**Kick-off: seven-axis industrial robot arm, 20 kg**

Machine builders who load presses and lathes buy arms from our catalogue. Their cells are cramped: the elbow has to swing round a fixture while the tool stays where it is. We have nothing for them, so we need a floor-standing arm with seven axes. Plan for 200 a year.

**Work**
- Payload 20 kg, gripper included, its centre up to 100 mm in front of the tool flange.
- Flange reach at least 950 mm from the shoulder.
- Upright, it clears a 1,700 mm ceiling. Across the shoulder it is no wider than 300 mm.
- Base turn at least 160° each way, elbow at least 115° each way.
- Half a turn of the base, arm stretched and loaded, in 2.2 s.
- Repeatability ±0.1 mm.
- If power fails, it holds any pose under full load. After six months switched off it still knows its pose.
- Two 4 mm air lines and a 12-pole, 24 V cable reach the tool. Nothing may hang outside between base and flange, where it would snag.

**Surroundings**
- Dry, dusty halls, behind a guard.
- Arm mass up to 140 kg, without transport gear.
- It is delivered folded and stands on the floor before anyone bolts it down.

**Fixed interfaces**
- Floor: four M12 bolts on a 240 mm square.
- Tool: ISO 9409-1-63-4-M6.
- Our existing seven-axis cabinet: 200 V three-phase, 2.2 kW, plus 24 V and 5 V. Its power and signal cables end in size 10 B industrial plugs.

**Money and means**
- Works cost up to €20,000 without the cabinet.
- We are a machining and assembly shop. Tooling for the whole arm may cost €150,000, and two fitters build each arm with hand tools and a bench press.

The designer's answer:

**What the load asks of each joint**

I start with lengths. A straight arm can't swing its elbow, so at 950 mm the arm must still be bent. I take 490 mm from shoulder to elbow, 420 to the wrist and 180 to the flange: 1,090 mm in all. With the shoulder at 410 mm, the upright arm is 1,500 mm high.

The payload's centre may lie 100 mm further out. With the arm level, the load puts 20 × 9.81 × 1.19 = 233 N m on the shoulder. I budget 49 kg of arm beyond the shoulder, centred about 0.51 m out, which adds 245 N m. The shoulder must therefore hold about 480 N m. At the elbow the load alone is 20 × 9.81 × 0.70 = 137 N m, and I estimate 53 for forearm and hand: 190 N m. The arm roll sees the same 190 when the elbow is bent sideways. The wrist sees 20 × 9.81 × 0.28 = 55 N m, and about 6 for the hand.

**A joint that is short and has a hole through it**

Two demands settle the joint: 300 mm across the shoulder, and nothing outside the arm. A planetary gear with a servo motor behind it would fill that width alone at 500 N m. One arc minute of play would also move the tool by 1,190 × 0.00029 = 0.35 mm. Motors beside the joints, with belts, shorten the stack but add width and play. So every axis gets a hollow strain wave gear with a frameless motor, brake and encoder on one hollow shaft. The large unit is 54 + 77 = 131 mm long from output face to rear cap.

Seven different joints would be dear at 200 arms a year, so I draw one actuator in three sizes:

- Axes 1 and 2: 190 mm gear, rated 523 N m, peak 1,070.
- Axes 3 and 4: 142 mm gear, rated 178, peak 459.
- Axes 5 to 7: 110 mm gear, rated 82, peak 178.

The motors give 7 × 120 = 840, 3 × 120 = 360 and 1.3 × 80 = 104 N m before losses. Only on axes 5 to 7 do they set the limit, at about 75 N m.

The middle size is short of 190 N m. Could axes 3 and 4 take the large unit? Its bought gear, motor and brake weigh 10.2 kg against 4.25. Two of them would add about 40 N m at the shoulder and bring it to its own 523 limit, and the elbow barrel would grow from 166 mm to over 200. I keep the middle size, with the shortfall still to be cured.

For the half turn I run the base at 130°/s and reach that in 0.5 s: 180/130 + 0.5 = 1.9 s. The motor turns 121 times per output turn, so 2,620 rpm. Load and arm have about 45 kg m², which at 4.5 rad/s² takes 205 N m. I estimate 350 more for the rotor seen through the gear. With the gear's losses the motor must give 205/0.72 + 350 = 635 of its 840 N m; the gear carries only the 205.

The output bearings are crossed rollers that allow 797, 580 and 258 N m of tilt. With the load 100 mm out, the shoulder's start brings 480 + 205 = 685 on axis 1. Elbow and wrist starting with it add at least 20 × 1.19 × (0.70 × 5.9 + 0.28 × 7.0) = 145: 830 in all, over the limit. On axis 3 I estimate 430 with the load at the flange, still to be tested.

**Keeping the wave generator true**

The wave generator must run within 0.025 mm of the gear's centre. One frame therefore carries both the gear's spigot and the bearing seats. The front bearing is clamped both ways, because the gear's thrust reverses between driving and braking; the rear one floats under a wave spring. The four larger frames are cast iron, with spigot and front seat ground in one holding. The three small ones are turned from aluminium, because they hang furthest out.

Springs close the brakes. Through the gears they hold 10 × 120 = 1,200, 5 × 120 = 600 and 2.5 × 80 = 200 N m.

**Links that the foundry can make**

Roll and pitch joints alternate on one centre line. Each pitch joint sets two barrels side by side, with a domed cover on each outer face. Link 2 milled from solid would start as a block of about 214 × 353 × 176 mm, or 36 kg of aluminium, most of it chips. Die casting needs six large dies, which the tooling money won't cover. I sand cast the links in A356 round one core each, with walls of 6 to 8 mm, 2° of draft and 2.5 mm of stock on machined faces. A blend of 10 to 20 mm fills the corner where the barrel meets the shelf that frees the neighbouring barrel. Base and turn housing are cast iron, since mass low down costs the joints nothing.

Each link's screws must carry the gear's peak by friction. Ten M8 at 20 kN on a 70 mm radius hold 10 × 20,000 × 0.15 × 0.070 = 2,100 N m against 1,070. The middle size holds 750 against 459 and the small one 346 against 178. Hard two-hole washers keep the heads from sinking into the aluminium.

The covers are moulded in PC-ABS, with straight-pull shapes for simple moulds, and sit on foam gaskets. Flat pieces are laser cut, which needs no tooling.

**Cables through seven spinning shafts**

A ground steel duct turns with each output and keeps the cables off the motor shaft. With its PTFE liner it leaves 46, 31 and 18 mm. The small connector, 12 × 9 mm, is 15 mm over its corners and passes the small ducts. So one harness can be made and tested on the bench, then drawn through without a splice. The air tubes rule out slip rings.

The harness is gripped only at the panel and in links 1, 3 and 5, and slides in wide bushes elsewhere. Axis 1 twists 530 mm of it by 180°, or 340° a metre. A pitch joint and the next roll joint share one length, and with both at their ends I reckon 435° a metre. A jacketed torsion cable is good for about 360, so I use loose, greased cores in a braided sleeve.

A lithium cell in the base feeds the turn counters: 2 Ah / (7 × 20 µA) is about 1.6 years. The motor encoder does the measuring. I leave out encoders and torque sensors on the outputs to save cost, which the guard allows.

**Building, mending and moving it**

The fitters build each motor half on the bench, then work upward from the base. Links 1, 3 and 5 are screwed down before their pitch actuators go in, with a straight driver through holes that are plugged afterwards. Dowels are pressed into the links on the bench, so no pressing force crosses a gear. Taking off a cover bares the plugs of the joint. Notches at every seam set the turn counters.

For delivery, two bent 8 mm steel brackets bolt to the foot. Their third legs stand 380 mm out. The folded elbow's axis lies 490 × sin 41° = 321 mm out, inside that leg.

**Check against the memo**

- Reach 1,090 mm (at least 950), height 1,500 mm (under 1,700): met.
- Width over both shoulder covers: 137 + 123 = 260 mm, met.
- 20 kg with its centre 100 mm out: met on the wrist (61 of 75 N m). The shoulder's 480 of 523 rests on the budgeted 49 kg, which must be weighed first. **Missed** on axes 3 and 4 in their worst pose: 190 of 178. They can pass through it below their peak, but shouldn't dwell there. With the centre at the flange I estimate 96% of the rating. Before release the forearm must lose 70 mm, and the forearm roll some of its range, since its harness shortens too: 20 × 9.81 × 0.63 + 53 = 177 N m, with 1,020 mm of reach left. Only 1 N m is then to spare and the 53 is an estimate, so links 4 and 5 must be laid out anew, and forearm and hand weighed, before this counts as cured. **Missed** on axis 1's output bearing if shoulder, elbow and wrist start together: 830 of 797. The controller must start them more gently; how much, on axis 3 too, is to be worked out and tested.
- Base ±180°, elbow ±130°: met. Only the controller limits them; there are no hard stops, so a control fault could overtwist the harness. That harness carries 200 V, so before release each axis needs a hard stop that withstands full speed and load: **missed**. The base can spare the few degrees that it costs. Where each stop finds room and what takes up the blow must still be worked out; on the base, arm and rotor bring (45 + 350/4.5) × 2.27² / 2 = 316 J.
- Half turn: 1.9 s by calculation, to be tested.
- Repeatability: to be tested. It rests on the gears' hysteresis, which no encoder on the output corrects. At the shoulder 0.1/1,190 is 17 arc seconds; if the gears exceed that, the outputs need encoders.
- Holding without power: met on every axis, with 1,200 against 480 N m, 600 against 190 and 200 against 61.
- Pose memory: met, about 1.6 years against six months.
- Tool lines inside: met. Twist life is the weakest point and needs a life test.
- Mass: 120 of 140 kg, met.
- Floor (four holes on a 240 mm square) and tool (four M6 on 63 mm): met. Cabinet: the sockets are size 10 B; inserts, coding and pin layout must still be compared.
- 2.2 kW: shoulder and elbow lifting at full speed take 1.09 + 0.56 = 1.65 kW before losses. At the gears' 75/104 = 72% that makes 2.3 kW, and 2.6 when the wrist lifts with them and adds 61 × 3.5 = 210 W. The controller must therefore slow all axes that together would draw more than 2.2 kW, here to 2.2/2.6 = 85% of full speed, or less with the motors' losses: met only with this limit, which is to be set up and tested. The half turn peaks at (205/0.72 + 350) × 2.27 = 1,440 W, so it keeps its speed.
- Dust: gaskets, lip seals and plugs are in place; to be tested. The flange's grommet is still open round the tool lines, three of 4 mm in a 16 mm bore, and needs a seal.
- Standing unbolted: to be tested with a tilt.
- Two fitters, hand tools and bench press: to be tried on the first arm; bearings and frames also need a heater.
- Works cost and tooling: not costed; both need quotes before release. Three actuator sizes, sand castings, simple moulds and no output sensors serve them.

The stress in the links' blended corners can't be worked in a line, so the first castings get strain gauges there.

None of the changes that I call for before release is in the model yet: it still has the 420 mm forearm with its full roll range, and it lacks the hard stops and the grommet's seal.

design.py (build123d, millimetres) builds the pieces and their assembly, and ends with product, the parts list, where each made piece names the folder of its shop programs. Its other words: bodies: what moves as one, the first standing still; joins: how the copies of a body hold; joints: a tree, each at 0 in the pose drawn; couples: gears, screws, belts and cables; cables: drawn only; order: each copy with the way it comes from, and how far; show: about six seconds of the product at work; stands: false if it is held, hung or bolted down; mounted: what a wall, door or bench holds; carries: the load of its use; yearly: how many are made in a year; spec: the ratings, loads, sizes and flows of such a product; drives: what moves each axis; tools: tool points with their payload; tolerances: datums, sizes and fits that matter, by piece. Part 1 of 4:

FILE: design.py
"""Seven-axis arm for 20 kg: six cast links under domed covers, joined by hollow actuators of three sizes."""

import functools
import math
from bisect import bisect
from itertools import accumulate
from types import SimpleNamespace as Sizes

from build123d import *


# ---------------------------------------------------------------- Skeleton and pose
SHOULDER_HEIGHT, UPPER_ARM, FOREARM, HAND = 410, 490, 420, 180
LEAN, ELBOW, WRIST = 41, -126, -11  # from upright
PAYLOAD = 20  # kg
ROLL_GAP = 1  # between two links at a roll joint

# ---------------------------------------------------------------- Screws and fits
PITCH = {2.5: 0.45, 3: 0.5, 4: 0.7, 5: 0.8, 6: 1, 8: 1.25}
TAP_DRILL = {2.5: 2.05, 3: 2.5, 4: 3.3, 5: 4.2, 6: 5, 8: 6.8}
CLEARANCE = {2.5: 2.7, 3: 3.4, 4: 4.5, 5: 5.5, 6: 6.6, 8: 9, 12: 14}
HEAD = {2.5: 4.5, 3: 5.5, 4: 7, 5: 8.5, 6: 10, 8: 13}  # ISO 4762
COVER_SCREW, WAVE_SCREW, TURN_SCREW, BOX_SCREW, PANEL_SCREW, PLATE_SCREW = 12, 6, 16, 20, 10, 8  # lengths
DOWEL_PLAY = 0.2  # a dowel is pressed into its link on the bench, and slips into the reducer
GRIP = 0.005  # on the radius: a bearing on a k5 shaft, the two pilots of a reducer, and an m6 dowel
LOCKED = ", thread lock"
DRILL_POINT = 140
LEAD_IN, EDGE_BREAK = 0.5, 0.3  # the second on cut edges that a hand meets
PLAY, SEAT_PLAY = 0.02, 0.06  # on the radius of a spigot or a bonded hub, and of a housing in its seat
DRAFT = math.tan(math.radians(2))
STOCK = 2.5  # on cast faces that are machined
ROOM = 3  # from a face that stays as cast to whatever moves past it
SPOT = 1.5  # depth of a spot face
CORE_PRINT = 30

# ---------------------------------------------------------------- Actuators
# An actuator lies along z with its output up; z = 0 is the frame's face under the reducer. Sizes ending in _r are radii.
BOLTS, FIRST_BOLT = 12, 15  # on both circles of a reducer; some sizes are sold with 16 or 18 holes
PILOT = 3  # depth of the recess that takes an output ring
SPIGOT, BRIM, DIAPHRAGM = 2, 3, 0.5  # the frame's spigot centres the flexspline by its thick brim, and ends short of the diaphragm, which flexes
WAVE_BOLTS, WAVE_WEB, WAVE_DROP = 4, 2.5, 8.5  # the shaft ends WAVE_DROP under the output face
SLOTS, POLES = 12, 10
PRELOAD_ROOM, SEAL_FLOOR, TRACK_RELIEF = 1.5, 1, 0.05  # the wave spring's working height; the seal's track lies under the bearing seats
TAIL_STEP, TAIL_SHOULDER = 2.5, 1.5  # the rear bearing stops on a shoulder; the keyed tail passes the seal's lip untouched, and a cone of 21 degrees opens the lip
RETAINER, RETAINER_W, RETAINER_LAP, RETAINER_NIP = 1.5, 5.5, 1.5, 0.2  # the front bearing stands RETAINER_NIP proud of its hub, so that the ring clamps it
RETAINER_BOLTS, RETAINER_SCREW = 6, 6
SHIM = 0.5  # behind the disc's hub; chosen from 0 to 1 in steps of 0.1 with a feeler gauge in the head
BRAKE_BOLTS, BRAKE_SINK = 4, 3.5
SPLINES, SPLINE_DEPTH, SPLINE_PLAY = 12, 2, 0.05
LUGS, LUG_WALL = 3, 1.5  # the armature's guides; the motor's lead is laid into a slot in the first
STRIP_FREE = 1.25  # the foam strip that keeps dust from that slot is so much thicker than the slot is wide
CAP_BOLTS, CAP_HEIGHT, CAP_WALL, CAP_BULGE, CAP_SEAT = (90, 180, 330), 10, 2, 3, 4
CAP_RIM, CAP_POCKET, ENCODER_OUTLET = 1.5, (12, 13), (19, 7)  # the outlet's x, and a diameter that passes the board's plug of 6 x 2.8
CAP_INSET, CAP_SINK_D, CAP_ROUND = 6, 6.4, 1  # of screws and posts from the brake's rim; a DIN 974 counterbore for M3; the radius of inside corners
CAP_BOSS, CAP_SLEEVE = 4.8, 5.2  # radii round a screw and a post
OUTLET_BUSH, OUTLET_GRIP = 3, 0.3
SHUT_OFF = 3  # degrees: the lean of the cap's slot, where the mould's halves meet
POSTS, POST, POST_STUD, POST_HOLE = (150, 210), 12, 6, 6.8  # two standoffs on the brake, through the cap
DISC_GAP, DISC, HUB_WALL = 6, 0.6, 4.5  # from the brake's back to the slit disc
BOARD_GAP, BOARD = 1.5, 1.6
ENCODER_BOARD = [(-3.5, -24), (8, -24), (16, -10), (16, 10), (8, 24), (-3.5, 24)]  # x from the disc's rim
ENCODER_HOLES = [(2, -20), (2, 20)]
ENCODER_PLUG, ENCODER_HEAD = (8, -11.5), (10, 8, 7)
SOCKET_WALL, SOCKET_PLAY, BARB = 1.5, 0.1, 0.4
SNAP_RING, SNAP_RING_WIDTH, SNAP_GROOVE_DEPTH = 1.6, 2.3, 0.6  # the ring is chosen by thickness, to fill its groove
TERMINAL, TERMINALS = 0.8, {3: (6, 11, 1.6), 4: (8, 12, 2.3)}  # DIN 46234: thickness; ring, length and barrel's bore
EARTH_RUN = 20  # from an actuator's earth screw to the motor's lead
DUCT_WALL, DUCT_PLAY, DUCT_GROUND, DUCT_SEAL, DUCT_PRESS = 1.5, 0.5, 0.05, 4, 0.02  # DUCT_SEAL: the inner seal's width
LINER, LINER_GRIP = 0.5, 0.1  # the wall of a duct's liner, and its press on the radius
LID_RECESS, LID_SUNK, LID_HUB, LID_SHOULDER = 2, 0.1, (2.5, 3), 1  # the hub's wall, and its length under the recess
CLAMP, CLAMP_BEND, CLAMP_BOLTS, BUSH_WALL, BUSH_LIP = 2, 2, (8, 9), 2, 1.5
HOLDER_KNEE = 14  # a harness bracket ends short of the cap's bulge
EAR_RIM, EAR_HEIGHT, LEG_HEIGHT = 3.5, 14, 17  # round a socket's window; of its middle, on a bracket and on a clamp
SADDLE, SADDLE_W, SADDLE_FOOT, SADDLE_GRIP = 1.5, 12, 9, 0.4
ENCODER_LEAD, SIGNAL_BRANCH = 1.8, 3


def connector(pitch):
    """An in-line connector of 2 x 3 poles: the socket's section and half length; the plug's nose is as long as its grip."""
    return Sizes(pitch=pitch, w=3 * pitch + 2 * SOCKET_WALL, h=2 * pitch + 2 * SOCKET_WALL, half=3 * pitch, nose=2.5 * pitch)


ENCODER_CONNECTOR = connector(2)


def actuator(name, **sizes):
    a = Sizes(name=name, **sizes)
    a.stack_top = -a.wall - 1 - a.winding
    a.frame_end = a.stack_top - a.stack - a.winding - 1
    a.core = a.frame_end - a.brake  # the back of the brake
    a.rear = a.core - CAP_HEIGHT
    a.lip = -a.wall  # the rear bearing's back
    a.spring_z = a.lip + a.bearing_w
    a.seal_z = a.spring_z + PRELOAD_ROOM + SEAL_FLOOR
    a.front_z = a.seal_z + a.seal_w + 2  # the front bearing's back
    a.clip_z = a.front_z + a.bearing_w
    a.hub_r, a.hub_end = a.bearing_r + RETAINER_W, a.clip_z - RETAINER_NIP
    a.retainer_bolts = [polar(a.bearing_r + RETAINER_W / 2, 360 * (k + 0.5) / RETAINER_BOLTS) for k in range(RETAINER_BOLTS)]
    a.shaft_end = a.length - WAVE_DROP
    a.brake_hub = a.frame_end - a.brake / 2
    a.disc_hub = a.brake_hub - 0.5
    a.brake_bolt_r = (a.stator_r + a.body_r) / 2
    a.lining_r = a.lead_r - a.lead_slot / 2 - 2
    a.magnet_r = a.gap_r - a.gap
    a.yoke_r = a.magnet_r - a.magnet
    a.tail_r = a.shaft_r - TAIL_STEP
    a.disc_r = a.shaft_r + 9.5
    a.duct_r = a.bore_r - 1
    a.lid_r = a.eye_r + 3.5
    a.lead_at, a.outlet_at = polar(a.lead_r, a.lead_turn), (ENCODER_OUTLET[0], -a.disc_r - ENCODER_PLUG[0])
    a.earth_at = polar(a.lead_r, a.lead_turn - math.degrees(EARTH_RUN / a.lead_r))
    a.keyway_r = a.tail_r + a.key - a.key_depth + 0.2  # the floor of a hub's keyway
    a.set_screw_z = a.core - DISC_GAP / 2
    a.key_z = a.brake_hub + 1 + a.key_length / 2
    a.spot_r = a.out_bolt_r + HEAD[a.out_bolt] / 2 + 2  # the machined ring under the output screws
    return a


def polar(radius, angle):
    return radius * math.cos(math.radians(angle)), radius * math.sin(math.radians(angle))


# moment: the tilting moment that the output bearing allows. With the arm stretched under 20 kg and every axis at full speed in 0.5 s,
# axis 1 takes 690 N m and axis 3 430; the drives' peaks are the gears' limits, which the controller doesn't ask for in that pose.
# lead, copper: the motor's lead across its sleeve, and the mm2 of each phase and of the earth core. spring: thickness, width and waves.
LARGE = actuator(  # axes 1 and 2, on a size 45 strain wave gear
    "Large", frame="cast iron", gear=45, ratio=120, rated=523, peak=1070, moment=797, motor_nm=7, brake_nm=10,
    gear_r=95, ring=40, length=54, bolt_r=90, bolt=6, bolt_length=65, flex_r=57, spigot_r=79,
    out_r=77.5, out_bolt_r=70, out_bolt=8, out_bolt_length=25, floor=11, eye_r=56, dowel=6, dowel_length=20,
    body_r=84, flange=12, wall=9, seat=22,
    bore_r=26, shaft_r=32.5, bearing=6813, bearing_r=42.5, bearing_w=10, seal_r=40, seal_w=8, rear_bearing=6812, rear_r=39, collar_r=37, wave_bolt_r=33,
    spring=(0.7, 4.2, 4), preload=150, duct_seal_r=29, end_r=28, shim_r=35, lead=6, copper=1, lead_slot=8, lead_turn=70,
    stator_r=75, gap_r=54, gap=0.5, magnet=4.5, stack=20, winding=7, key=4, key_depth=2.5, key_length=28,
    brake=22, brake_bolt_length=25, lead_r=68, connector=connector(4.2), amps=13, bundle=11, bush_r=16, saddle_r=16, saddle_at=69,
    grams=Sizes(housing=2700, output=1900, wave=850, stack=1150, windings=800, magnets=220, core=1700, coil=330, armature=310, lining=130, hub=100))
MEDIUM = actuator(  # axes 3 and 4, on a size 32 strain wave gear
    "Medium", frame="cast iron", gear=32, ratio=120, rated=178, peak=459, moment=580, motor_nm=3, brake_nm=5,
    gear_r=71, ring=30, length=42, bolt_r=66, bolt=5, bolt_length=50, flex_r=40.5, spigot_r=57,
    out_r=55, out_bolt_r=50, out_bolt=5, out_bolt_length=20, floor=10, eye_r=40, dowel=5, dowel_length=16,
    body_r=61, flange=10, wall=7, seat=17,
    bore_r=18.5, shaft_r=25, bearing=6810, bearing_r=32.5, bearing_w=7, seal_r=31, seal_w=7, rear_bearing=6809, rear_r=29, collar_r=28.5, wave_bolt_r=24.5,
    spring=(0.5, 3.4, 4), preload=110, duct_seal_r=21, end_r=21, shim_r=26, lead=4.5, copper=0.5, lead_slot=6, lead_turn=60,
    stator_r=54, gap_r=39, gap=0.5, magnet=3.5, stack=16, winding=5.5, key=4, key_depth=2.5, key_length=22,
    brake=18, brake_bolt_length=20, lead_r=48, connector=connector(3.5), amps=12, bundle=7.5, bush_r=12, saddle_r=12.5, saddle_at=125,
    grams=Sizes(housing=1250, output=760, wave=260, stack=480, windings=330, magnets=100, core=700, coil=130, armature=140, lining=40, hub=60))
SMALL = actuator(  # axes 5 to 7, on a size 25 strain wave gear
    "Small", frame="aluminium 6061-T6", gear=25, ratio=80, rated=75, peak=178, moment=258, motor_nm=1.3, brake_nm=2.5,
    gear_r=55, ring=24, length=32, bolt_r=51, bolt=4, bolt_length=40, flex_r=31.5, spigot_r=44,
    out_r=42.5, out_bolt_r=38.5, out_bolt=4, out_bolt_length=16, floor=8, eye_r=31, dowel=4, dowel_length=12,
    body_r=46.5, flange=8, wall=6, seat=15,
    bore_r=12, shaft_r=17.5, bearing=6807, bearing_r=23.5, bearing_w=7, seal_r=21, seal_w=4, rear_bearing=6806, rear_r=21, collar_r=20.5, wave_bolt_r=17.25,
    spring=(0.5, 2.8, 3), preload=80, duct_seal_r=14, end_r=14, shim_r=20, lead=4.5, copper=0.5, lead_slot=6, lead_turn=60,
    stator_r=40, gap_r=28, gap=0.4, magnet=3, stack=12, winding=4, key=3, key_depth=1.8, key_length=18,
    brake=14, brake_bolt_length=16, lead_r=36, connector=connector(3), amps=8, bundle=5.5, bush_r=8.5, saddle_r=10, saddle_at=71,
    grams=Sizes(housing=600, output=340, wave=100, stack=210, windings=140, magnets=45, core=320, coil=50, armature=60, lining=15, hub=30))
ACTUATORS = {1: LARGE, 2: LARGE, 3: MEDIUM, 4: MEDIUM, 5: SMALL, 6: SMALL, 7: SMALL}

# ---------------------------------------------------------------- Links and covers
# A link has its pitch axis along y, its cover toward +y and its roll joint toward +z; x = 0 is the parting.
# r, seam, rim: the barrel. tail, neck, end, corner: the teardrop. slope: how the tail's end runs out into the column.
# rows: z, swell beyond the teardrop, y of the back, y of the widest line, fullness. column: radius, z. shelf: room for the next barrel.
# land, lip: width and thickness of the rim. relief: how far the arm's inner side lies behind the seam. flare: x where the shelf begins to rise, and its slope.
# output: y of the pitch actuator's output face. screws: z along the rim. bossed: which of them stand on a boss. end_screws: x across the tail's end. port: x, z.
# blend: radius in the shelf's corner. pads: x and z of a flat pad's two ends, y of its middle, its width.
# access, boss: diameters of the holes over the back screws and of their bosses. plugs: z where their plugs begin, from the sides to the middle. driver: diameter of the holes over the front screws.
# zero: the side (x) of the pitch joint's zero notch; the angle and the radius of the roll joint's.
# dome: height over the fraction of the radius. rise: height of the tail over z. facet: z where the tail's flat begins, height at its end.
# The shelves and the ends of the tails are drafted from the parting
GASKET, GASKET_FREE = 1, 1.5  # closed-cell foam, squeezed by a third
COVER_WALL, COVER_SEAT, COVER_STOP_R = 3, 4, 3.3
COVER_SKIRT, COVER_POCKET = 5, 10
SCREW_INSET = 7
RIM_BOSS, RIM_BOSS_DEPTH = 11, 14  # cast inside, under a cover screw where the wall leans away from its thread
# A forked link stands on ten screws, since the pitch actuator's seat lies over the other two; on a pitch output two of the twelve hold the harness clamp.
# The ten are of class 12.9 and bear on hard two-hole washers. With 20, 10 and 6 kN in each they press the casting with 146, 125 and 96 MPa,
# and at a friction of 0.15 hold 2100, 750 and 350 N m on the three sizes, whose peaks are 1070, 459 and 178.
WASHER, WASHER_PLAY = 2, 0.5
FORK_WASHERS, PITCH_WASHERS = (60, 120, 210, 270, 330), (30, 90, 150, 210, 330)
SKIM = 2  # stock on the face that the reducer's screw heads pass in link 6
BACK_SCREWS, FRONT_SCREWS = (195, 225, 255, 285, 315, 345), (45, 75, 105, 135)
ACCESS_PLUG, PLUG_RIB = 6, 0.5
DRIVER_PLUG = 4  # a long bit reaches the front screws through the barrel's far end, and white plugs shut its holes
DRIVER_FLAT = 9  # a cast flat gives the thin drill a square start where link 3's barrel is steepest
PORT, PORT_PLUG = 8, 6  # a plugged port
BAND_PLUG, BAND_PLUG_Z = 4, 146  # twelve small screw plugs round the hand's front band
PAD_ROOT, PAD_SPREAD = 9, 4.5  # how deep a pad's foot lies, and how much wider it is
# A half-round notch on each side of every seam marks the upright pose. One turn of a motor parts them by 3.5 mm or more, so they set the turn counters.
NOTCH, NOTCH_LENGTH = 3, 6
LINKS = {
    1: Sizes(r=106, seam=-10, rim=80, tail=78, neck=70, end=150, corner=14, slope=0.5, length=198, wall=8, land=15, lip=5, shelf=111, relief=3, flare=(26, 0.35), output=-60,
             rows=[(35, 0, -40, 30, 4), (80, 0, -60, 22, 3), (112, -1, -94, 6, 2.2), (138, 25, -104, 0, 2), (164, 27, -105, 0, 2)],
             column=[(98, 126), (106, 134), (109, 146), (109, 168), (111, 170), (111, 198)],
             screws=(-98, -69, 0, 84, 128), bossed=(), end_screws=(), access=14, boss=22, plugs=(125, 118, 112), driver=8, port=None,
             blend=12, pads=[], zero=(-1, 90, 111),
             dome=[(0, 42), (0.4, 40), (0.7, 34), (0.9, 24), (1.1, 8)], rise=[(0, 26), (90, 27), (150, 29)], full=5, facet=None),
    2: Sizes(r=107, seam=12, rim=88, tail=86, neck=200, end=153, corner=50, slope=0.6, length=246, wall=8, land=15, lip=7.5, shelf=110, relief=3, flare=(56, 0.15), output=60,
             rows=[(5, 0, -10, 50, 4), (80, 0, -40, 40, 3), (112, -10, -66, 16, 2.2), (138, -6, -80, 0, 2), (176, -5, -81, 0, 2)],
             column=[(52, 110), (72, 121), (81, 131), (85, 144), (85, 198), (88, 200), (88, 218), (86, 220), (86, 246)],
             screws=(-80, -22, 50, 112), bossed=(), end_screws=(32,), port=None,
             blend=20, pads=[((-89, 180), (-89, 246), 0, 16), ((-98, 42), (-86, 92), 60, 36)], zero=(-1, 180, 89),
             dome=[(0, 48), (0.4, 47.5), (0.66, 45), (0.85, 30), (1.1, 8)], rise=[(0, 24), (100, 24), (153, 15)], full=3.5, facet=None),
    3: Sizes(r=83, seam=-4, rim=78, tail=63, neck=130, end=212, corner=22, slope=0.5, length=243, wall=7, land=14, lip=7, shelf=90, relief=5, flare=(3, 0.65), output=-40,
             rows=[(20, 0, -14, 40, 4), (88, 0, -14, 35, 3.5), (120, 3, -40, 20, 2.6), (152, 18, -84, 2, 2.2), (180, 24, -88, 0, 2), (228, 24, -87, 0, 2)],
             column=[(76, 163), (86, 176), (90, 194), (90, 243)],
             screws=(-75, -44, 25, 87, 150), bossed=(4,), end_screws=(40,), access=10, boss=18, plugs=(124, 127, 131), driver=6, port=(92, 213),
             blend=10, pads=[((92, 190), (92, 243), 0, 18)], zero=(1, 0, 92),
             dome=[(0, 40), (0.4, 38), (0.7, 33), (0.9, 27), (1.2, 14)], rise=[(0, 28), (70, 26), (212, 25)], full=2.8, facet=(160, 12)),
    4: Sizes(r=83, seam=6, rim=68, tail=51, neck=420, end=199, corner=14, slope=0.5, length=261, wall=7, land=14, lip=7.5, shelf=89, relief=3, flare=(0, 0), output=40,
             rows=[(2, 0, -6, 40, 5), (90, 0, 0, 40, 4), (132, 0, -2, 35, 3.5), (158, 2, -36, 14, 2.3), (182, 6, -55, 4, 2), (222, 10, -61, 0, 2)],
             column=[(46, 171), (57, 182), (63, 194), (65, 208), (65, 232), (67, 234), (67, 240), (65, 242), (65, 252), (68, 254), (68, 261)],
             screws=(-62, -3, 64, 123, 188), bossed=(), end_screws=(), port=None,
             blend=14, pads=[], zero=(1, 180, 68),
             dome=[(0, 39), (0.4, 37), (0.7, 30), (0.9, 21), (1.1, 10)], rise=[(0, 37), (70, 34), (140, 22), (199, 10)], full=3, facet=None),
    5: Sizes(r=65, seam=-2, rim=58, tail=49, neck=60, end=136, corner=12, slope=0.5, length=158, wall=6, land=13, lip=7.5, shelf=70, relief=3, flare=(26, 0.3), output=-26,
             rows=[(15, 0, -8, 30, 4), (68, 0, -8, 30, 3.5), (92, 0, -32, 20, 2.3), (118, 5, -50, 8, 2.1), (146, 13, -62, 0, 2)],
             column=[(48, 116), (60, 123), (65, 132), (65, 149), (68, 151), (68, 158)],
             screws=(-47, 0, 60, 125), bossed=(2,), end_screws=(), access=8, boss=15, plugs=(100, 106, 112), driver=6, port=(67, 139),
             blend=10, pads=[((67, 128), (67, 149), 0, 16), ((50, 82), (50, 100), 38, 18)], zero=(-1, 0, 68),
             dome=[(0, 33), (0.4, 31), (0.7, 25), (0.9, 17), (1.1, 8)], rise=[(0, 32), (70, 29), (136, 25)], full=2.4, facet=(82, 9)),
    6: Sizes(r=65, seam=4, rim=55, tail=54, neck=80, end=79, corner=16, slope=1, length=151, wall=6, land=13, lip=7.5, shelf=68, relief=3, flare=(22, 0.2), output=26,
             rows=[(12, 0, -8, 30, 4), (45, 0, -30, 26, 3), (68, -2, -54, 12, 2.4), (118, 6, -60, 4, 2)],
             column=[(49, 70), (62, 81), (66, 98), (66, 128), (63, 134), (61, 135), (61, 151)],
             screws=(-50, 0, 66), bossed=(), end_screws=(), port=None,
             blend=10, pads=[], zero=(-1, 270, 61),
             dome=[(0, 34), (0.4, 32), (0.7, 26), (0.9, 19), (1.1, 11)], rise=[(0, 32), (45, 29), (79, 23)], full=2.6, facet=(52, 10)),
}
for number, link in LINKS.items():
    link.forks = number % 2 == 1  # links 1, 3 and 5 house a pitch actuator and stand on a roll output; the others the reverse
    link.pitch, link.roll = (ACTUATORS[number + 1], ACTUATORS[number]) if link.forks else (ACTUATORS[number], ACTUATORS[number + 1])
    link.ledge = link.end + math.ceil(DRAFT * (link.tail - link.corner) + 0.5)
    link.roll_output = link.length - PILOT if link.forks else link.length + ROLL_GAP + PILOT
    link.sweep = LINKS[number + 1 if link.forks else number - 1].r + ROOM  # for the other barrel of the pitch joint
    link.skimmed = not link.forks and link.pitch.length - PILOT - link.pitch.ring - link.pitch.bolt < ROOM
    link.driven = link.roll if link.forks else link.pitch
    link.spot_r = link.driven.spot_r + (0 if link.forks else 5)  # with room for the clamp's leg
    link.bolts = [polar(link.driven.out_bolt_r, turn) for turn in (FRONT_SCREWS + BACK_SCREWS if link.forks else range(FIRST_BOLT, 360, 360 // BOLTS))]

# ---------------------------------------------------------------- Tool flange, ISO 9409-1-63-4-M6
FLANGE, FLANGE_FOOT, FLANGE_RIM, FLANGE_SKIRT = 13, 7, 45, 2
FLANGE_SEAT, FLANGE_SINK_D, FLANGE_SCREW = 3, 7.5, 12  # the screws' heads lie under the foot of the 80 h8 spigot
TOOL_R, TOOL_RECESS_R, TOOL_RECESS, TOOL_BOLT_R, TOOL_BOLT, TOOL_PIN, TOOL_BORE_R = 40, 20, 6, 31.5, 6, 6, 13
TOOL_ENGAGED, TOOL_PIN_DEPTH = 7, 7  # the tool's holes are blind
TOOL_GUIDE, TOOL_BUSH, TOOL_BUSH_GRIP = 16, 5, 0.7  # the tool lines lie loose in the flange's grommet
TOOL_CLOCK, TOOL_PIN_TURN = 45, 90  # the pin lies in line with the zero notch, square to the wrist's plane
OUTPUT_TURN = 15  # the tool's threads stand midway between the flange's own screws, and the pin takes the place of one screw
FLANGE_NOTCH = 2.5  # depth of the zero notch in the rim
LINKS[6].roll_output = HAND - FLANGE

# ---------------------------------------------------------------- Base
FOOT, FOOT_THICK, FOOT_CORNER, ANCHOR_SQUARE, ANCHOR, ANCHOR_SPOT = 280, 22, 20, 240, 12, 28
PEDESTAL_R, PEDESTAL_TOP, PEDESTAL_FRONT, PEDESTAL_REAR, PEDESTAL_FLAT = 126, 105, -138, 129, 80
PIT_R, PIT_FLOOR, PIT_SEAT = 106, 12, 8
FOOT_PINS, FOOT_PIN = [(0, -133), (0, 133)], 8
FOOT_RELIEF, FOOT_RELIEF_DEPTH = 13, 5  # under the bracket screws
WINDOW_W, WINDOW_H, WINDOW_Z, WINDOW_CORNER = 112, 50, 62, 12  # front and rear
TURN_SEAM = SHOULDER_HEIGHT - LINKS[1].length - ROLL_GAP
TURN_FLANGE_R, TURN_FLANGE, TURN_R, TURN_BAND, TURN_SPIGOT = 127, 12, 108, 151, 6
TURN_BOLTS, TURN_BOLT_R, TURN_SINK, TURN_SINK_D = 12, 118, 6.5, 11
TURN_JACKS = (0, 240, 270)  # small tapped holes between the screws
BOX_REAR, BOX_BOTTOM, BOX_TOP, BOX_W, BOX_SHOULDER, BOX_NOSE_W, BOX_WALL, BOX_FLOOR = 196, 24, 179, 252, 154, 168, 5, 8
BOX_BOLTS, BOX_SPOT = [(y, z) for y in (-66, 66) for z in (46, 88)], 16
BOX_EARTH, BOX_EARTH_RUN = (25, 140), 24  # y, z of the earth screw, and the bare strip under its terminal
PANEL, PLATE = 4, 2
PANEL_BOLTS = [(y, z) for y in (-115, 115) for z in (35, 168)] + [(0, 32), (0, 171)]
HATCH_AT, HATCH, HATCH_PITCH, HATCH_HOLE, HATCH_PAD = (174, 66), 40, 31, 20, 2
FRONT_W, FRONT_H = 152, 74
FRONT_BOLTS = [(y, WINDOW_Z + z) for y in (-68, 68) for z in (-29, 0, 29)]
MAINS_AT = {"power": (82, 84), "signal": (25, 84)}  # y, z of the two controller connectors
MAINS_NAME, MAINS_CABLE = {"power": "Controller", "signal": "Signal"}, {"power": 20, "signal": 15}
CODING_AT, CODING_PIN = {"power": (12, 25), "signal": (-12, 25)}, 4  # a plug has a hole for its own socket's pin only
MAINS_W, MAINS_H, MAINS_CUT, MAINS_BOLTS = 43, 93, (35, 65), [(y, z) for y in (-16, 16) for z in (-41.5, 41.5)]
MAINS_BASE, HOOD, HOOD_GLAND = 29, 52, 22
LEVERS_Y, PEG, PEG_Z = (-22, 22), 5, 6  # the locking levers are plain bars with an eye for the hood's pegs
AIR_AT, AIR_HOLE = {"red": (-24, 128), "blue": (-52, 128)}, 12
USER_AT, USER_HOLE = (-38, 92), 16
BATTERY_BOARD, BATTERY_HOLES, BATTERY_STAND = (96, 38), [(x, y) for x in (-43, 43) for y in (-14, 14)], 8
BATTERY_CELL, BATTERY_PLUG, BATTERY_HOLE = (0, 5), (0, -12), 3.2

# ---------------------------------------------------------------- Transport brackets
BRACKET, BRACKET_Y, BRACKET_TOP, BRACKET_WINDOW, BRACKET_BEND, BRACKET_TOE = 8, 190, 182, 108, 18, 116
BRACKET_LEGS, BRACKET_LEG = (-79, 87, 380), 34  # the first two stand on the foot
BRACKET_EYES, BRACKET_EYE = [(-45, 150), (350, 150)], 26
BRACKET_BOLT, BRACKET_SCREW, BRACKET_HOLE, BRACKET_BOLT_Y = 8, 20, 10, 128


# ================================================================ Sketches and tools that many pieces share
def profile(points, axis=Axis.Z):
    """The half section of a round body, from (radius, height) points."""
    return Face(Wire.make_polygon([(0, r, h) if axis == Axis.Z else (0, h, r) for r, h in points]))


def ring(inner, outer, low, high, edge=0):
    """The half section of a ring about z, its four edges chamfered if asked."""
    if not edge:
        return profile([(inner, low), (outer, low), (outer, high), (inner, high)])
    return profile([(inner + edge, low), (outer - edge, low), (outer, low + edge), (outer, high - edge),
                    (outer - edge, high), (inner + edge, high), (inner, high - edge), (inner, low + edge)])


def circle_of(radius, count=BOLTS, first=FIRST_BOLT):
    return [polar(radius, first + 360 * k / count) for k in range(count)]


def thread_depth(d, engaged):
    """How deep the tap goes for a screw that enters so far."""
    return math.ceil(2 * (engaged + 2 * PITCH[d])) / 2


def drill_depth(d, engaged):
    """How deep the tap drill's point goes."""
    return math.ceil(2 * (thread_depth(d, engaged) + 1.6 * PITCH[d] + point_of(TAP_DRILL[d]))) / 2


def point_of(drill):
    return drill / 2 / math.tan(math.radians(DRILL_POINT / 2))


@functools.cache
def tapped_hole(d, engaged):
    """A blind thread below z = 0, with the drill's hole and point under it."""
    thread, depth, r = thread_depth(d, engaged), drill_depth(d, engaged), TAP_DRILL[d] / 2
    return Solid.revolve(profile([(0, 0.5), (d / 2, 0.5), (d / 2, -thread), (r, -thread), (r, point_of(2 * r) - depth), (0, -depth)]), 360, Axis.Z)


def female(d, depth, points, z, way=-1):
    return [{"male": False, "d": d, "pitch": PITCH[d], "from": [x, y, z], "to": [x, y, z + way * depth]} for x, y in points]


UP, DOWN = (Align.CENTER, Align.CENTER, Align.MIN), (Align.CENTER, Align.CENTER, Align.MAX)


# ================================================================ The links' shapes
def curve(rows, at):
    """The row at a place between the given ones, on curves that never overshoot them."""
    rates = [[(v - u) / (b[0] - a[0]) for u, v in zip(a, b)] for a, b in zip(rows, rows[1:])]
    slopes = [rates[0], *([2 * p * q / (p + q) if p * q > 0 else 0 for p, q in zip(a, b)] for a, b in zip(rates, rates[1:])), rates[-1]]
    at = min(max(at, rows[0][0]), rows[-1][0])
    k = min(bisect([row[0] for row in rows], at), len(rows) - 1) - 1
    h = rows[k + 1][0] - rows[k][0]
    t = (at - rows[k][0]) / h
    return [(1 + 2 * t) * (1 - t) ** 2 * a + t * (1 - t) ** 2 * h * p + t * t * (3 - 2 * t) * b + t * t * (t - 1) * h * q
            for a, b, p, q in zip(rows[k], rows[k + 1], slopes[k], slopes[k + 1])][1:]


def neck_span(link):
    """Where the teardrop's hollow neck leaves the circle, and where it runs into the straight tail."""
    r = link.r - 1
    straight = math.sqrt((r + link.neck) ** 2 - (link.tail + link.neck) ** 2)
    return straight * r / (r + link.neck), straight


def half_width(link, z, inset=0):
    """Half the width of the teardrop at z."""
    r, (start, straight) = link.r - 1 - inset, neck_span(link)
    if z < start * r / (link.r - 1):
        return math.sqrt(max(r * r - z * z, 0))
    return link.tail + link.neck - math.sqrt((link.neck + inset) ** 2 - max(straight - z, 0) ** 2)


def rim_width(link, z, inset=0):
    """The same, with the round corners of the tail's end."""
    corner = max(link.corner - inset, 3)
    past = max(z - (link.end - inset - corner), 0)
    return half_width(link, z, inset) - corner + math.sqrt(max(corner * corner - past * past, 0))


def rim_screws(link):
    """x, z of each cover screw, and the angle in which its pocket opens."""
    found = []
    for z in link.screws:
        x = rim_width(link, z, SCREW_INSET)
        if x < 1:
            found.append((0, z, -90))
            continue
        turn = math.degrees(math.atan2(rim_width(link, z - 0.5, SCREW_INSET) - rim_width(link, z + 0.5, SCREW_INSET), 1))
        found += [(x, z, turn), (-x, z, 180 - turn)]
    return found + [(side * x, link.end - SCREW_INSET, 90) for x in link.end_screws for side in (1, -1)]


def teardrop(link, inset=0):
    """The outline of a cover's rim, with the link's z along y."""
    r, (start, straight) = link.r - 1 - inset, neck_span(link)
    start, corner, end = start * r / (link.r - 1), max(link.corner - inset, 3), link.end - inset
    straight = min(straight, end - corner)
    with BuildSketch() as sketch:
        with BuildLine():
            ThreePointArc((0, -r), polar(r, -45), (half_width(link, start, inset), start))
            ThreePointArc([(half_width(link, z, inset), z) for z in (start, (start + straight) / 2, straight)])
            wide = half_width(link, straight, inset)
            if straight < end - corner:
                Line((wide, straight), (wide, end - corner))
            RadiusArc((wide, end - corner), (wide - corner, end), -corner)
            Polyline((wide - corner, end), (0, end), (0, -r))
        make_face()
        mirror(about=Plane.YZ)
    return sketch.sketch


def spline(fine, count):
    """A smooth edge through evenly spaced points of a fine polyline."""
    run = [0, *accumulate((b - a).length for a, b in zip(fine, fine[1:]))]
    spots = [(bisect(run, s := run[-1] * k / count) - 1, s) for k in range(1, count)]
    points = [fine[0], *(fine[i] + (fine[i + 1] - fine[i]) * ((s - run[i]) / (run[i + 1] - run[i])) for i, s in spots), fine[-1]]
    return Edge.make_spline(points, parameters=list(range(count + 1)))


def arm_section(link, z, wall, land, front):
    """The arm across z: round at the back, as wide as the teardrop at the rim, drafted from the parting."""
    swell, back, mid, power = curve(link.rows, z)
    steep = (curve(link.rows, z + 10)[1] - curve(link.rows, z - 10)[1]) / 20
    sunk = 0.004 * max(neck_span(link)[0] - z, 0) ** 2  # the arm starts inside the barrel
    wide, at_rim = half_width(link, z, wall) + swell - sunk, half_width(link, z, land) - sunk
    back += wall * min(math.hypot(1, steep), 1.9)
    fine = []
    for t in (k * math.pi / 200 for k in range(101)):
        x = wide * math.sin(t) ** (2 / power)
        fine.append((x, mid + (back + DRAFT * x - mid) * abs(math.cos(t)) ** (2 / power)))
    for y in (mid + (front - mid) * k / 60 for k in range(1, 61)):
        eased = y if y < link.rim else link.rim + 6 * (1 - math.exp((link.rim - y) / 6))
        fine.append((wide + (at_rim - wide) * ((eased - mid) / (link.rim - mid)) ** 2, y))
    right, left = (spline([Vector(side * x, y, z) for x, y in fine], 14) for side in (1, -1))
    return Face(Wire([right, Edge.make_line(right @ 1, left @ 1), left]))


def arm_sections(link, wall, land, front):
    first, last = link.rows[0][0], link.rows[-1][0]
    count = round((last - first) / 11)
    return [arm_section(link, first + (last - first) * k / count, wall, land, front) for k in range(count + 1)]


def tail_section(link, y, inset):
    """All that lies short of the tail's end at the height y, with its two round corners."""
    c = max(link.corner - inset / 2, 6)
    x = link.tail - inset - c
    z = link.end - inset + (link.rim - y) * link.slope
    edges = []
    for side in (1, -1):
        bend = Edge.make_tangent_arc((side * x, y, z), (side, 0, -DRAFT), (side * (x + 0.9 * c), y, z - 0.55 * c))
        far = bend @ 1 + (bend % 1) * 150
        points = [bend @ 1, far, Vector(far.X, y, -250), Vector(0, y, -250)]
        edges += [Edge.make_line((0, y, z + DRAFT * x), bend @ 0), bend, *(Edge.make_line(p, q) for p, q in zip(points, points[1:]))]
    return Face(Wire(edges))


def shelf_sections(link, grow=0):
    """The room of the neighbouring barrel, which the arm leaves free; toward the sides it flares for the folded arm.
    Outside, a wide blend fills the corner, where the neck's bending crosses from the barrel to the column."""
    start, flare = link.flare
    y, z, r = link.seam + link.relief + grow, link.shelf + grow * math.hypot(1, flare), 0 if grow else link.blend
    sections = []
    for x in sorted({-200, -start, 0, start, 200}):
        side, top = y + DRAFT * abs(x), z + DRAFT * abs(x) + flare * max(abs(x) - start, 0)
        edges = Wire.make_polygon([(x, side - r, top), (x, -200, top), (x, -200, -200), (x, side, -200), (x, side, top - r)], close=False).edges()
        sections.append(Face(Wire([*edges, *([Edge.make_tangent_arc((x, side, top - r), (0, 0, 1), (x, side - r, top))] if r else [])])))
    return sections


def pad_sections(link, first, last, y, width):
    """A flat pad on a link's side, and its wider foot in the wall."""
    inward = -math.copysign(PAD_ROOT, first[0])
    return [Face(Wire.make_polygon([(x + deep * inward, y + side * (width / 2 + deep * PAD_SPREAD), min(z + deep * spread, link.length + 1))
                                    for (x, z), spread, side in ((first, -PAD_SPREAD, -1), (first, -PAD_SPREAD, 1), (last, PAD_SPREAD, 1), (last, PAD_SPREAD, -1))]))
            for deep in (0, 1)]


def corner_sketch(y, z):
    """All that lies beyond y and short of z."""
    return Face(Wire.make_polygon([(0, y, -200), (0, y, z), (0, 200, z), (0, 200, -200)]))


def housing_profile(a, mouth, output, way, stock):
    """The bore that an actuator goes into from its mouth: room for the reducer, the shoulder, the H8 seat."""
    shoulder = output + way * (a.length + a.flange)
    if stock:
        return [(0, mouth - way * CORE_PRINT), (a.gear_r + 1 - stock, mouth - way * CORE_PRINT), (a.gear_r + 1 - stock, shoulder - way * stock),
                (a.body_r - stock, shoulder - way * stock), (a.body_r - stock, shoulder + way * (a.seat + 9)), (0, shoulder + way * (a.seat + 9))]
    return [(0, mouth - way), (a.gear_r + 1 + LEAD_IN, mouth - way), (a.gear_r + 1 + LEAD_IN, mouth), (a.gear_r + 1, mouth + way * LEAD_IN), (a.gear_r + 1, shoulder),
            (a.body_r + LEAD_IN, shoulder), (a.body_r, shoulder + way * LEAD_IN), (a.body_r, shoulder + way * (a.seat + 1)), (0, shoulder + way * (a.seat + 1))]


def spigot_profile(a, output, way, spot_r):
    """The recess that takes an output ring, the eye for the cables and the ring under the screw heads."""
    return [(0, output - way * (PILOT + 1)), (a.out_r + PLAY + LEAD_IN + 1, output - way * (PILOT + 1)), (a.out_r + PLAY, output - way * (PILOT - LEAD_IN)), (a.out_r + PLAY, output),
            (a.eye_r, output), (a.eye_r, output + way * a.floor), (spot_r, output + way * a.floor), (spot_r, output + way * (a.floor + STOCK + 0.5)),
            (0, output + way * (a.floor + STOCK + 0.5))]


def link_outside(link):
    """Barrel, arm, column and pads as one body."""
    with BuildPart() as limit:
        loft([tail_section(link, y, 0) for y in (-130, link.rim + 12)], ruled=True)
    with BuildPart() as body:
        loft(arm_sections(link, 0, 0, link.rim + 8))
        add(limit.part, mode=Mode.INTERSECT)
        loft(shelf_sections(link), ruled=True, mode=Mode.SUBTRACT)
        revolve(profile([(0, link.seam), (link.r, link.seam), (link.r, link.rim + 10), (0, link.rim + 10)], Axis.Y), Axis.Y)
        first_r, first_z = link.column[0]
        revolve(profile([(0, first_z - 0.5), (first_r, first_z + 2 * DRAFT * first_r), *link.column[1:], (0, link.length)]), Axis.Z)
        if link is LINKS[5]:  # its two outer access holes would run out in a feather edge, so their mouths are cast open
            for x, y, z in access_plugs(link)[::len(BACK_SCREWS) - 1]:
                with BuildSketch(Plane.YZ.offset(x)):
                    with Locations((y, z - 2)):
                        Rectangle(link.access, 20, align=(Align.CENTER, Align.MAX))
                extrude(amount=math.copysign(15, x), taper=-3, mode=Mode.SUBTRACT)
        if link is LINKS[3]:  # the flats at its two outer driver holes run out along the pull
            for x, y, z in driver_plugs(link)[::len(FRONT_SCREWS) - 1]:
                with BuildSketch(Plane.YZ.offset(x - math.copysign(DRIVER_FLAT / 2, x))):
                    with Locations((y, z - DRAFT * DRIVER_FLAT)):
                        Rectangle(DRIVER_FLAT, DRIVER_FLAT, align=(Align.CENTER, Align.MAX))
                extrude(amount=math.copysign(15, x), taper=-2, mode=Mode.SUBTRACT)
        for pad in link.pads:
            loft(pad_sections(link, *pad), ruled=True)
    return body.part


def access_plugs(link):
    """x, y and z of the plug over each back screw."""
    return [(x, y, z) for (x, y), z in zip(link.bolts[len(FRONT_SCREWS):], link.plugs + link.plugs[::-1])]


def driver_plugs(link):
    """The same over each front screw, just under the barrel's skin."""
    return [(x, y, -math.floor(math.sqrt(link.r ** 2 - (abs(x) + link.driver / 2) ** 2))) for x, y in link.bolts[:len(FRONT_SCREWS)]]


def link_core(link):
    """The room inside a link as it is cast, with prints through its three openings."""
    p, q, wall, top = link.pitch, link.roll, link.wall, link.rim + CORE_PRINT
    with BuildPart() as limit:
        loft([tail_section(link, y, link.land) for y in (-130, top + 2)], ruled=True)
    outer = link.column[2 if link.forks else 3][0]
    if link.forks:
        bottom = link.roll_output - q.floor - STOCK
        waist = [(outer - wall, bottom - 5), (outer - wall - 5, bottom), (0, bottom)]
        roll_way = [(0, bottom - 2), (q.eye_r - STOCK, bottom - 2), (q.eye_r - STOCK, link.length + CORE_PRINT), (0, link.length + CORE_PRINT)]
        behind = link.output + p.length + p.flange + p.seat
        room = [(0, behind - 1), (link.r - wall - 6, behind - 1), (link.r - wall, behind + 6), (link.r - wall, link.rim - 22), (link.r - link.land, link.rim - 12)]
        solid = [(link.r - 1, -130), (link.r - 1, behind - 7), (link.r - 8, behind), (0, behind), (0, -130)]
        pitch_way = housing_profile(p, link.seam, link.output, 1, STOCK)
    else:
        bottom = link.roll_output - q.length - q.flange - q.seat
        waist = [(outer - wall, bottom - 6), (q.body_r + 2, bottom), (0, bottom)]
        roll_way = housing_profile(q, link.length, link.roll_output, -1, STOCK)
        behind, recess = link.output + p.floor + STOCK, link.output - PILOT - SKIM * link.skimmed
        room = [(0, behind - 1), (link.r - link.land, behind - 1)]
        solid = [(p.gear_r + ROOM + wall, -130), (p.gear_r + ROOM + wall, link.output), (p.gear_r - 3, behind), (0, behind), (0, -130)]
        pitch_way = [(0, link.seam - CORE_PRINT), (p.gear_r + ROOM, link.seam - CORE_PRINT), (p.gear_r + ROOM, recess - 1.5), (p.gear_r + ROOM - 1.5, recess),
                     (p.eye_r - STOCK, recess), (p.eye_r - STOCK, behind + 2), (0, behind + 2)]
    first_r, first_z = link.column[0]
    floor = first_z + 2 * DRAFT * first_r + wall - 1
    bowl = [(first_r - wall / 2, floor), *((min(r, outer) - wall, z + wall / 2) for r, z in link.column[1:4] if z + wall < bottom - 6)]
    with BuildPart() as column:
        revolve(profile([(0, floor), *bowl, *waist]), Axis.Z)
        extrude(corner_sketch(link.rim - link.lip, link.ledge + wall), 200, both=True, mode=Mode.SUBTRACT)
        if link is LINKS[1]:  # its thin lip begins further on
            extrude(corner_sketch(link.rim - 12, floor + 5), 200, both=True, mode=Mode.SUBTRACT)
    with BuildPart() as core:
        loft(arm_sections(link, wall, link.land, top - 2))
        add(limit.part, mode=Mode.INTERSECT)
        loft(shelf_sections(link, wall), ruled=True, mode=Mode.SUBTRACT)
        with Locations((0, 0, bottom - 6)):
            Box(300, 300, 100, align=UP, mode=Mode.SUBTRACT)
        revolve(profile([*room, (link.r - link.land, top), (0, top)], Axis.Y), Axis.Y)
        revolve(profile(solid, Axis.Y), Axis.Y, mode=Mode.SUBTRACT)
        add(column.part)
        if link.forks:  # a boss inside the sloping wall gives each plug a full bore, and a groove lets the bit past lip and seat
            with Locations([(x, y, z + ACCESS_PLUG) for x, y, z in access_plugs(link)]):
                Cylinder(link.boss / 2, 30, align=DOWN, mode=Mode.SUBTRACT)
            with Locations(link.bolts[:len(FRONT_SCREWS)]):
                Cylinder(link.driver / 2 + 1.5, bottom - 6, align=UP)
        for z in (link.screws[k] for k in link.bossed):
            with Locations([toward_y(link.rim, 1) * Pos(side * rim_width(link, z, SCREW_INSET), z) for side in (1, -1)]):
                Cylinder(RIM_BOSS / 2, RIM_BOSS_DEPTH, align=DOWN, mode=Mode.SUBTRACT)
        revolve(profile(pitch_way, Axis.Y), Axis.Y)
        revolve(profile(roll_way), Axis.Z)
    return core.part


def toward_y(y, way):
    """A plane across the pitch axis whose normal points along way, and whose y is the link's z."""
    return Plane(origin=(0, y, 0), x_dir=(-way, 0, 0), z_dir=(0, way, 0))


def band_plugs():
    """A plane on the hand's front band at each of its screw plugs."""
    r = LINKS[6].column[-1][0]
    return [Rot(0, 0, turn) * facing_x(r, 1).location * Pos(0, BAND_PLUG_Z) for turn in range(FIRST_BOLT, 360, 360 // BOLTS)]


def link_piece(link):
    p, q, driven, (side, turn, notch_r) = link.pitch, link.roll, link.driven, link.zero
    with BuildPart() as part:
        add(link_outside(link))
        skin = part.part.shell()
        extrude(corner_sketch(link.rim, link.ledge), 200, both=True, mode=Mode.SUBTRACT)
        with Locations(toward_y(link.seam, -1)):  # the other barrel turns inside the blend
            Cylinder(link.sweep, link.blend, align=UP, mode=Mode.SUBTRACT)
        with Locations((0, 0, link.length)):  # the roll face
            Cylinder(link.r + 20, PAD_ROOT, align=UP, mode=Mode.SUBTRACT)
        add(link_core(link), mode=Mode.SUBTRACT)
        with Locations(toward_y(link.rim, 1)):
            with Locations([(x, z) for x, z, way in rim_screws(link)]):
                add(tapped_hole(4, COVER_SCREW - COVER_SEAT - GASKET), mode=Mode.SUBTRACT)
        if link.forks:
            revolve(profile(housing_profile(p, link.seam, link.output, 1, 0), Axis.Y), Axis.Y, mode=Mode.SUBTRACT)
            revolve(profile(spigot_profile(q, link.roll_output, -1, link.spot_r)), Axis.Z, mode=Mode.SUBTRACT)
            housed, shoulder, face = p, toward_y(link.output + p.length + p.flange, -1), Plane.XY.offset(link.roll_output)
            for d, depth, ends in ((link.access, 100, [(x, y, z + ACCESS_PLUG + 12) for x, y, z in access_plugs(link)]),
                                   (link.driver, link.r, [(x, y, -link.r / 3) for x, y, z in driver_plugs(link)])):
                with Locations(ends):
                    Cylinder(d / 2, depth, rotation=(0, 0, 90), align=DOWN, mode=Mode.SUBTRACT)
                if link is not LINKS[5]:  # that one is tumbled
                    chamfer([edge for edge in part.edges(Select.NEW) if skin.distance_to(edge @ 0.5) < 0.01], EDGE_BREAK)
        else:
            if link.skimmed:
                with Locations(toward_y(link.output - PILOT, -1)):
                    Cylinder(p.gear_r + 1, SKIM + 1, align=UP, mode=Mode.SUBTRACT)
            revolve(profile(spigot_profile(p, link.output, 1, link.spot_r), Axis.Y), Axis.Y, mode=Mode.SUBTRACT)
            revolve(profile(housing_profile(q, link.length, link.roll_output, -1, 0)), Axis.Z, mode=Mode.SUBTRACT)
            housed, shoulder, face = q, Plane.XY.offset(link.roll_output - q.length - q.flange), toward_y(link.output, -1)
        if link.port:
            with Locations(facing_x(link.port[0], 1) * Pos(0, link.port[1])):
                Hole(PORT / 2, link.wall + 6)
        if link is LINKS[6]:
            with Locations(band_plugs()):
                Hole(BAND_PLUG / 2, link.wall)
        with Locations(toward_y(link.seam, -1) * Pos(side * link.r, 0), Pos(*polar(notch_r, turn), link.length)):
            Hole(NOTCH / 2, NOTCH_LENGTH)
        with Locations(shoulder):
            with PolarLocations(housed.bolt_r, BOLTS, FIRST_BOLT):
                add(tapped_hole(housed.bolt, housed.bolt_length - housed.ring - housed.flange), mode=Mode.SUBTRACT)
        with Locations(face):
            with Locations(link.bolts):
                Hole(CLEARANCE[driven.out_bolt] / 2, driven.floor + 1)
            with Locations((0, driven.out_bolt_r)):
                Hole(driven.dowel / 2 - GRIP, driven.floor + 1)
    return part.part


def cover_section(link, z, wall):
    """A cover across z: the dome over the barrel flows into the lower tail, and both roll down to the skirt."""
    wide, r, skirt = rim_width(link, z, wall), link.r - 1 - wall, COVER_SKIRT - wall
    rise, short = curve(link.rise, z)[0], min((link.end - wall - z) / link.corner, 1)
    foot = -1 - wall
    points = [Vector(wide, foot, z), Vector(wide, (foot + skirt) / 2, z)]
    for t in (k * math.pi / 24 for k in range(13)):
        across = math.cos(t)
        reach = math.hypot(wide * across, z) / r
        edge = across if z > 0 else min(reach, 1)
        dome = curve(link.dome, reach)[0] * (1 - edge ** 14) ** 0.5
        tail = rise * (1 - edge ** link.full) ** 0.45
        height = (dome ** 12 + tail ** 12) ** (1 / 12) if link.facet is None and rise < 30 else max(dome, tail)
        height *= (1 - COVER_SKIRT / link.dome[0][1]) * (1 - 0.35 * (1 - short) ** 2)
        points.append(Vector(wide * across, skirt + height, z))
    points += [Vector(-v.X, v.Y, z) for v in points[-2::-1]]
    points = [Vector(v.X * (1 - DRAFT * v.Y / wide), v.Y, z * (1 - DRAFT * v.Y / max(link.end, link.r))) for v in points]
    top = Edge.make_spline(points, parameters=list(range(len(points))))
    return Face(Wire([top, Edge.make_line(top @ 1, top @ 0)]))

def cover_body(link, wall=0):
    r, end = link.r - 1 - wall, link.end - wall
    stations = [-r * math.cos(math.radians(6 + 7 * k)) for k in range(13)]
    corner = link.corner - wall
    count = round((end - corner) / r * 9)
    stations += [(end - corner) * k / count for k in range(1, count)] + [end - corner * (1 - math.sin(math.radians(turn))) for turn in range(0, 76, 25 if corner < 30 else 15)]
    with BuildPart() as body:
        loft([cover_section(link, z, wall) for z in stations])
        if link.facet:
            start, low = link.facet
            high = curve(link.rise, start)[0] + 1
            fall = (low - high) / (link.end - start)
            corners = [(high - 1.1 * wall - 14 * fall, start - 14), (low - 1.1 * wall + 5 * fall, link.end + 5), (99, link.end + 5), (99, start - 14)]
            extrude(Face(Wire.make_polygon([(0, y, z) for y, z in corners])), 200, both=True, mode=Mode.SUBTRACT)
    return body.part


def pockets(link, width, floor):
    """A drafted slot round each cover screw, open toward the rim."""
    with BuildPart() as slot:
        for height in (floor, 60):
            with BuildSketch(Plane.XY.offset(height)):
                with Locations((6, 0)):
                    SlotCenterToCenter(12, width + DRAFT * (height - COVER_SEAT))
        loft(ruled=True)
    return [Location(toward_y(0, 1)) * Location((-x, z), 180 - turn) * slot.part for x, z, turn in rim_screws(link)]


def cover_room(link):
    with BuildPart() as room:
        add(cover_body(link, COVER_WALL))
        add(pockets(link, COVER_POCKET + 4, -9), mode=Mode.SUBTRACT)
        if link is LINKS[6]:  # its short tail ends steeply, so the inside corners are rounded
            fillet([edge for edge in room.edges() if edge.center().Y > 0], COVER_WALL / 2)
    return room.part


def cover_outside(link):
    with BuildPart() as outside:
        add(cover_body(link))
        split(bisect_by=toward_y(0, 1))
        add(pockets(link, COVER_POCKET, COVER_SEAT), mode=Mode.SUBTRACT)
        with Locations(toward_y(COVER_SEAT, 1)):
            with Locations([(x, z) for x, z, turn in rim_screws(link)]):
                Hole(CLEARANCE[4] / 2, COVER_SEAT + 1)
    return outside.part


def cover_stops(link):
    """A collar under each screw, which passes through the gasket and stands on the link."""
    with BuildPart() as stop:
        revolve(profile([(CLEARANCE[4] / 2, 0), (COVER_STOP_R, 0), (COVER_STOP_R - 0.1, -GASKET), (CLEARANCE[4] / 2, -GASKET)], Axis.Y), Axis.Y)
    return [Location(toward_y(0, 1)) * Pos(x, z) * Rot(90, 0, 0) * stop.part for x, z, turn in rim_screws(link)]


def cover_piece(link):
    """A side cover; y = 0 lies on the gasket."""
    with BuildPart() as cover:
        add(cover_outside(link))
        add(cover_room(link), mode=Mode.SUBTRACT)
        add(cover_stops(link))
    return cover.part


def gasket_piece(link):
    """As thick as it is cut; the cover's rim is drawn into it."""
    with BuildPart() as part:
        with BuildSketch():
            add(teardrop(link))
            add(teardrop(link, link.land), mode=Mode.SUBTRACT)
            with Locations([(x, z) for x, z, turn in rim_screws(link)]):
                Circle(COVER_STOP_R + 0.2, mode=Mode.SUBTRACT)
        extrude(amount=GASKET_FREE)
    return part.part


def washer_piece(a):
    """A hard washer for two neighbouring screws of a link, which keeps their heads from sinking into the casting."""
    half = 180 / BOLTS
    with BuildPart() as washer:
        with BuildSketch():
            SlotArc(Edge.make_three_point_arc(*(polar(a.out_bolt_r, turn) for turn in (-half, 0, half))), 2 * (a.spot_r - a.out_bolt_r - WASHER_PLAY))
            with Locations([polar(a.out_bolt_r, turn) for turn in (-half, half)]):
                Circle(CLEARANCE[a.out_bolt] / 2, mode=Mode.SUBTRACT)
        extrude(amount=WASHER)
    return washer.part


# ================================================================ Actuator pieces that are made
def frame_piece(a):
    """Flange, middle wall and bearing hub in front; the stator's bore behind. The front bearing is clamped on the seal's land by a retaining ring;
    the rear one floats, with a wave spring between it and the seal's floor. The reducer's spigot is a transition fit, finished in one holding with the front seat."""
    c, spigot, shoulder, body = LEAD_IN, a.spigot_r + GRIP, a.stator_r - 2, a.body_r - SEAT_PLAY
    seat, floor, neck = a.bearing_r, a.seal_z - SEAL_FLOOR, a.shaft_r + 1
    with BuildPart() as frame:
        revolve(profile([
            (a.rear_r + c, -a.wall), (a.rear_r, c - a.wall), (a.rear_r, floor), (neck, floor), (neck, a.seal_z), (a.seal_r, a.seal_z), (a.seal_r, a.front_z - 1), (a.seal_r + 0.3, a.front_z),
            (seat, a.front_z), (seat, a.hub_end - c), (seat + c, a.hub_end), (a.hub_r, a.hub_end),
            (a.hub_r, SPIGOT), (a.spigot_r - c, SPIGOT), (spigot, SPIGOT - c), (spigot, 0), (a.gear_r - c, 0), (a.gear_r, -c),
            (a.gear_r, c - a.flange), (a.gear_r - c, -a.flange), (body, -a.flange), (body, a.frame_end + 1), (body - 1, a.frame_end),
            (a.stator_r + PLAY + c, a.frame_end), (a.stator_r + PLAY, a.frame_end + c), (a.stator_r + PLAY, a.stack_top), (shoulder, a.stack_top), (shoulder, -a.wall)]), Axis.Z)
        with PolarLocations(a.bolt_r, BOLTS, FIRST_BOLT):
            Hole(CLEARANCE[a.bolt] / 2, a.flange + 1)
        with Locations(Plane(origin=(0, 0, a.frame_end), x_dir=(1, 0, 0), z_dir=(0, 0, -1))):
            with PolarLocations(a.brake_bolt_r, BRAKE_BOLTS, 45):
                add(tapped_hole(3, a.brake_bolt_length - a.brake + BRAKE_SINK), mode=Mode.SUBTRACT)
        with Locations([(x, y, a.hub_end) for x, y in a.retainer_bolts]):
            add(tapped_hole(2.5, RETAINER_SCREW - RETAINER), mode=Mode.SUBTRACT)
    return frame.part


def retainer_piece(a):
    """Clamps the front bearing's outer ring, so that the wave generator's thrust, which turns round between driving and braking, can't shift the shaft."""
    with BuildPart() as retainer:
        with BuildSketch():
            Circle(a.hub_r)
            Circle(a.bearing_r - RETAINER_LAP, mode=Mode.SUBTRACT)
            with Locations(a.retainer_bolts):
                Circle(CLEARANCE[2.5] / 2, mode=Mode.SUBTRACT)
        extrude(amount=RETAINER)
    return retainer.part


def shaft_piece(a):
    """The hollow motor shaft. From the front: the duct seal's bore in a collar for the wave generator, the front bearing's seat and snap ring,
    the oil seal's track, a cone down to the rear bearing's shoulder and seat, the keyed tail, and a step for the disc hub.
    The collar is a transition fit in the wave generator, and is ground in one holding with both seats."""
    c, seat, rear, track = LEAD_IN, a.shaft_r + GRIP, a.tail_r + GRIP, a.shaft_r - TRACK_RELIEF
    tail, end, collar = a.tail_r - PLAY, a.end_r - PLAY, a.collar_r + GRIP
    back, pocket = a.core - DISC_GAP - 0.5, a.shaft_end - DUCT_SEAL
    with BuildPart() as shaft:
        revolve(profile([
            (a.bore_r, back), (a.bore_r, pocket), (a.duct_seal_r, pocket), (a.duct_seal_r, a.shaft_end - c), (a.duct_seal_r + 0.3, a.shaft_end),
            (collar - c, a.shaft_end), (collar, a.shaft_end - c), (collar, a.clip_z), (seat, a.clip_z), (seat, a.front_z), (track, a.front_z), (track, a.seal_z),
            (a.tail_r + TAIL_SHOULDER, a.spring_z), (rear, a.spring_z), (rear, a.lip), (tail, a.lip),
            (tail, a.disc_hub), (end, a.disc_hub), (end, back + c), (end - c, back)]), Axis.Z)
        revolve(ring(a.shaft_r - SNAP_GROOVE_DEPTH, a.collar_r, a.front_z - SNAP_RING, a.front_z), Axis.Z, mode=Mode.SUBTRACT)
        with BuildSketch(Plane.YZ.offset(a.tail_r - a.key_depth)):  # DIN 6885 keyway
            with Locations((0, a.key_z)):
                SlotOverall(a.key_length + 0.2, a.key, rotation=90)
        extrude(amount=a.key_depth + 1, mode=Mode.SUBTRACT)
        with Locations((0, 0, a.shaft_end)):
            with PolarLocations(a.wave_bolt_r, WAVE_BOLTS, 45):
                add(tapped_hole(3, WAVE_SCREW - WAVE_WEB), mode=Mode.SUBTRACT)
    return shaft.part


def yoke_piece(a):
    """The steel hub under the magnets, keyed and bonded on the shaft; its nose backs the rear bearing's inner ring."""
    c, seat, front, nose = LEAD_IN, a.yoke_r - PLAY, a.stack_top + 2, a.shaft_r + 1
    with BuildPart() as yoke:
        revolve(profile([
            (a.tail_r + c, a.lip), (nose, a.lip), (nose, front), (a.yoke_r + 2, front), (a.yoke_r + 2, a.stack_top), (seat, a.stack_top),
            (seat, a.stack_top - a.stack), (seat - 1, a.stack_top - a.stack - 1), (a.shaft_r + HUB_WALL, a.stack_top - a.stack - 1), (a.shaft_r + HUB_WALL, a.frame_end + 1),
            (a.tail_r + c, a.frame_end + 1), (a.tail_r, a.frame_end + 1 + c), (a.tail_r, a.lip - c)]), Axis.Z)
        with Locations((a.tail_r, 0, 0)):
            Box(2 * (a.keyway_r - a.tail_r), a.key + 2 * PLAY, -2 * a.frame_end, mode=Mode.SUBTRACT)
    return yoke.part


def disc_hub_piece(a):
    """Carries the slit disc; it stops on a shim at the shaft's last step, and a set screw holds it. Its rim runs close in the brake and keeps the lining's dust off the disc."""
    c, seat, top = 0.3, a.core - DISC_GAP, a.disc_hub - SHIM
    with BuildPart() as hub:
        revolve(profile([
            (a.end_r + c, top), (a.shaft_r + HUB_WALL, top), (a.shaft_r + HUB_WALL, seat), (a.shaft_r + 2, seat), (a.shaft_r + 2, seat - 1),
            (a.end_r, seat - 1), (a.end_r, top - c)]), Axis.Z)
        with Locations(Plane.YZ.offset(a.shaft_r + HUB_WALL)):
            with Locations((0, a.set_screw_z)):
                Hole(1.5, a.shaft_r + HUB_WALL - a.end_r + 1)
    return hub.part


def cap_screws(a):
    return [polar(a.body_r - CAP_INSET, turn) for turn in CAP_BOLTS]


def posts(a):
    return [polar(a.body_r - CAP_INSET, turn) for turn in POSTS]


def lead_sketch(a):
    """The slot in brake and cap, open to the rim, into which the motor's lead is laid with its socket on."""
    run = a.body_r - a.lead_r + 2
    with BuildSketch() as slot:
        with Locations(Rot(0, 0, a.lead_turn) * Pos(a.lead_r + run / 2, 0)):
            SlotCenterToCenter(run, a.lead_slot)
    return slot.sketch
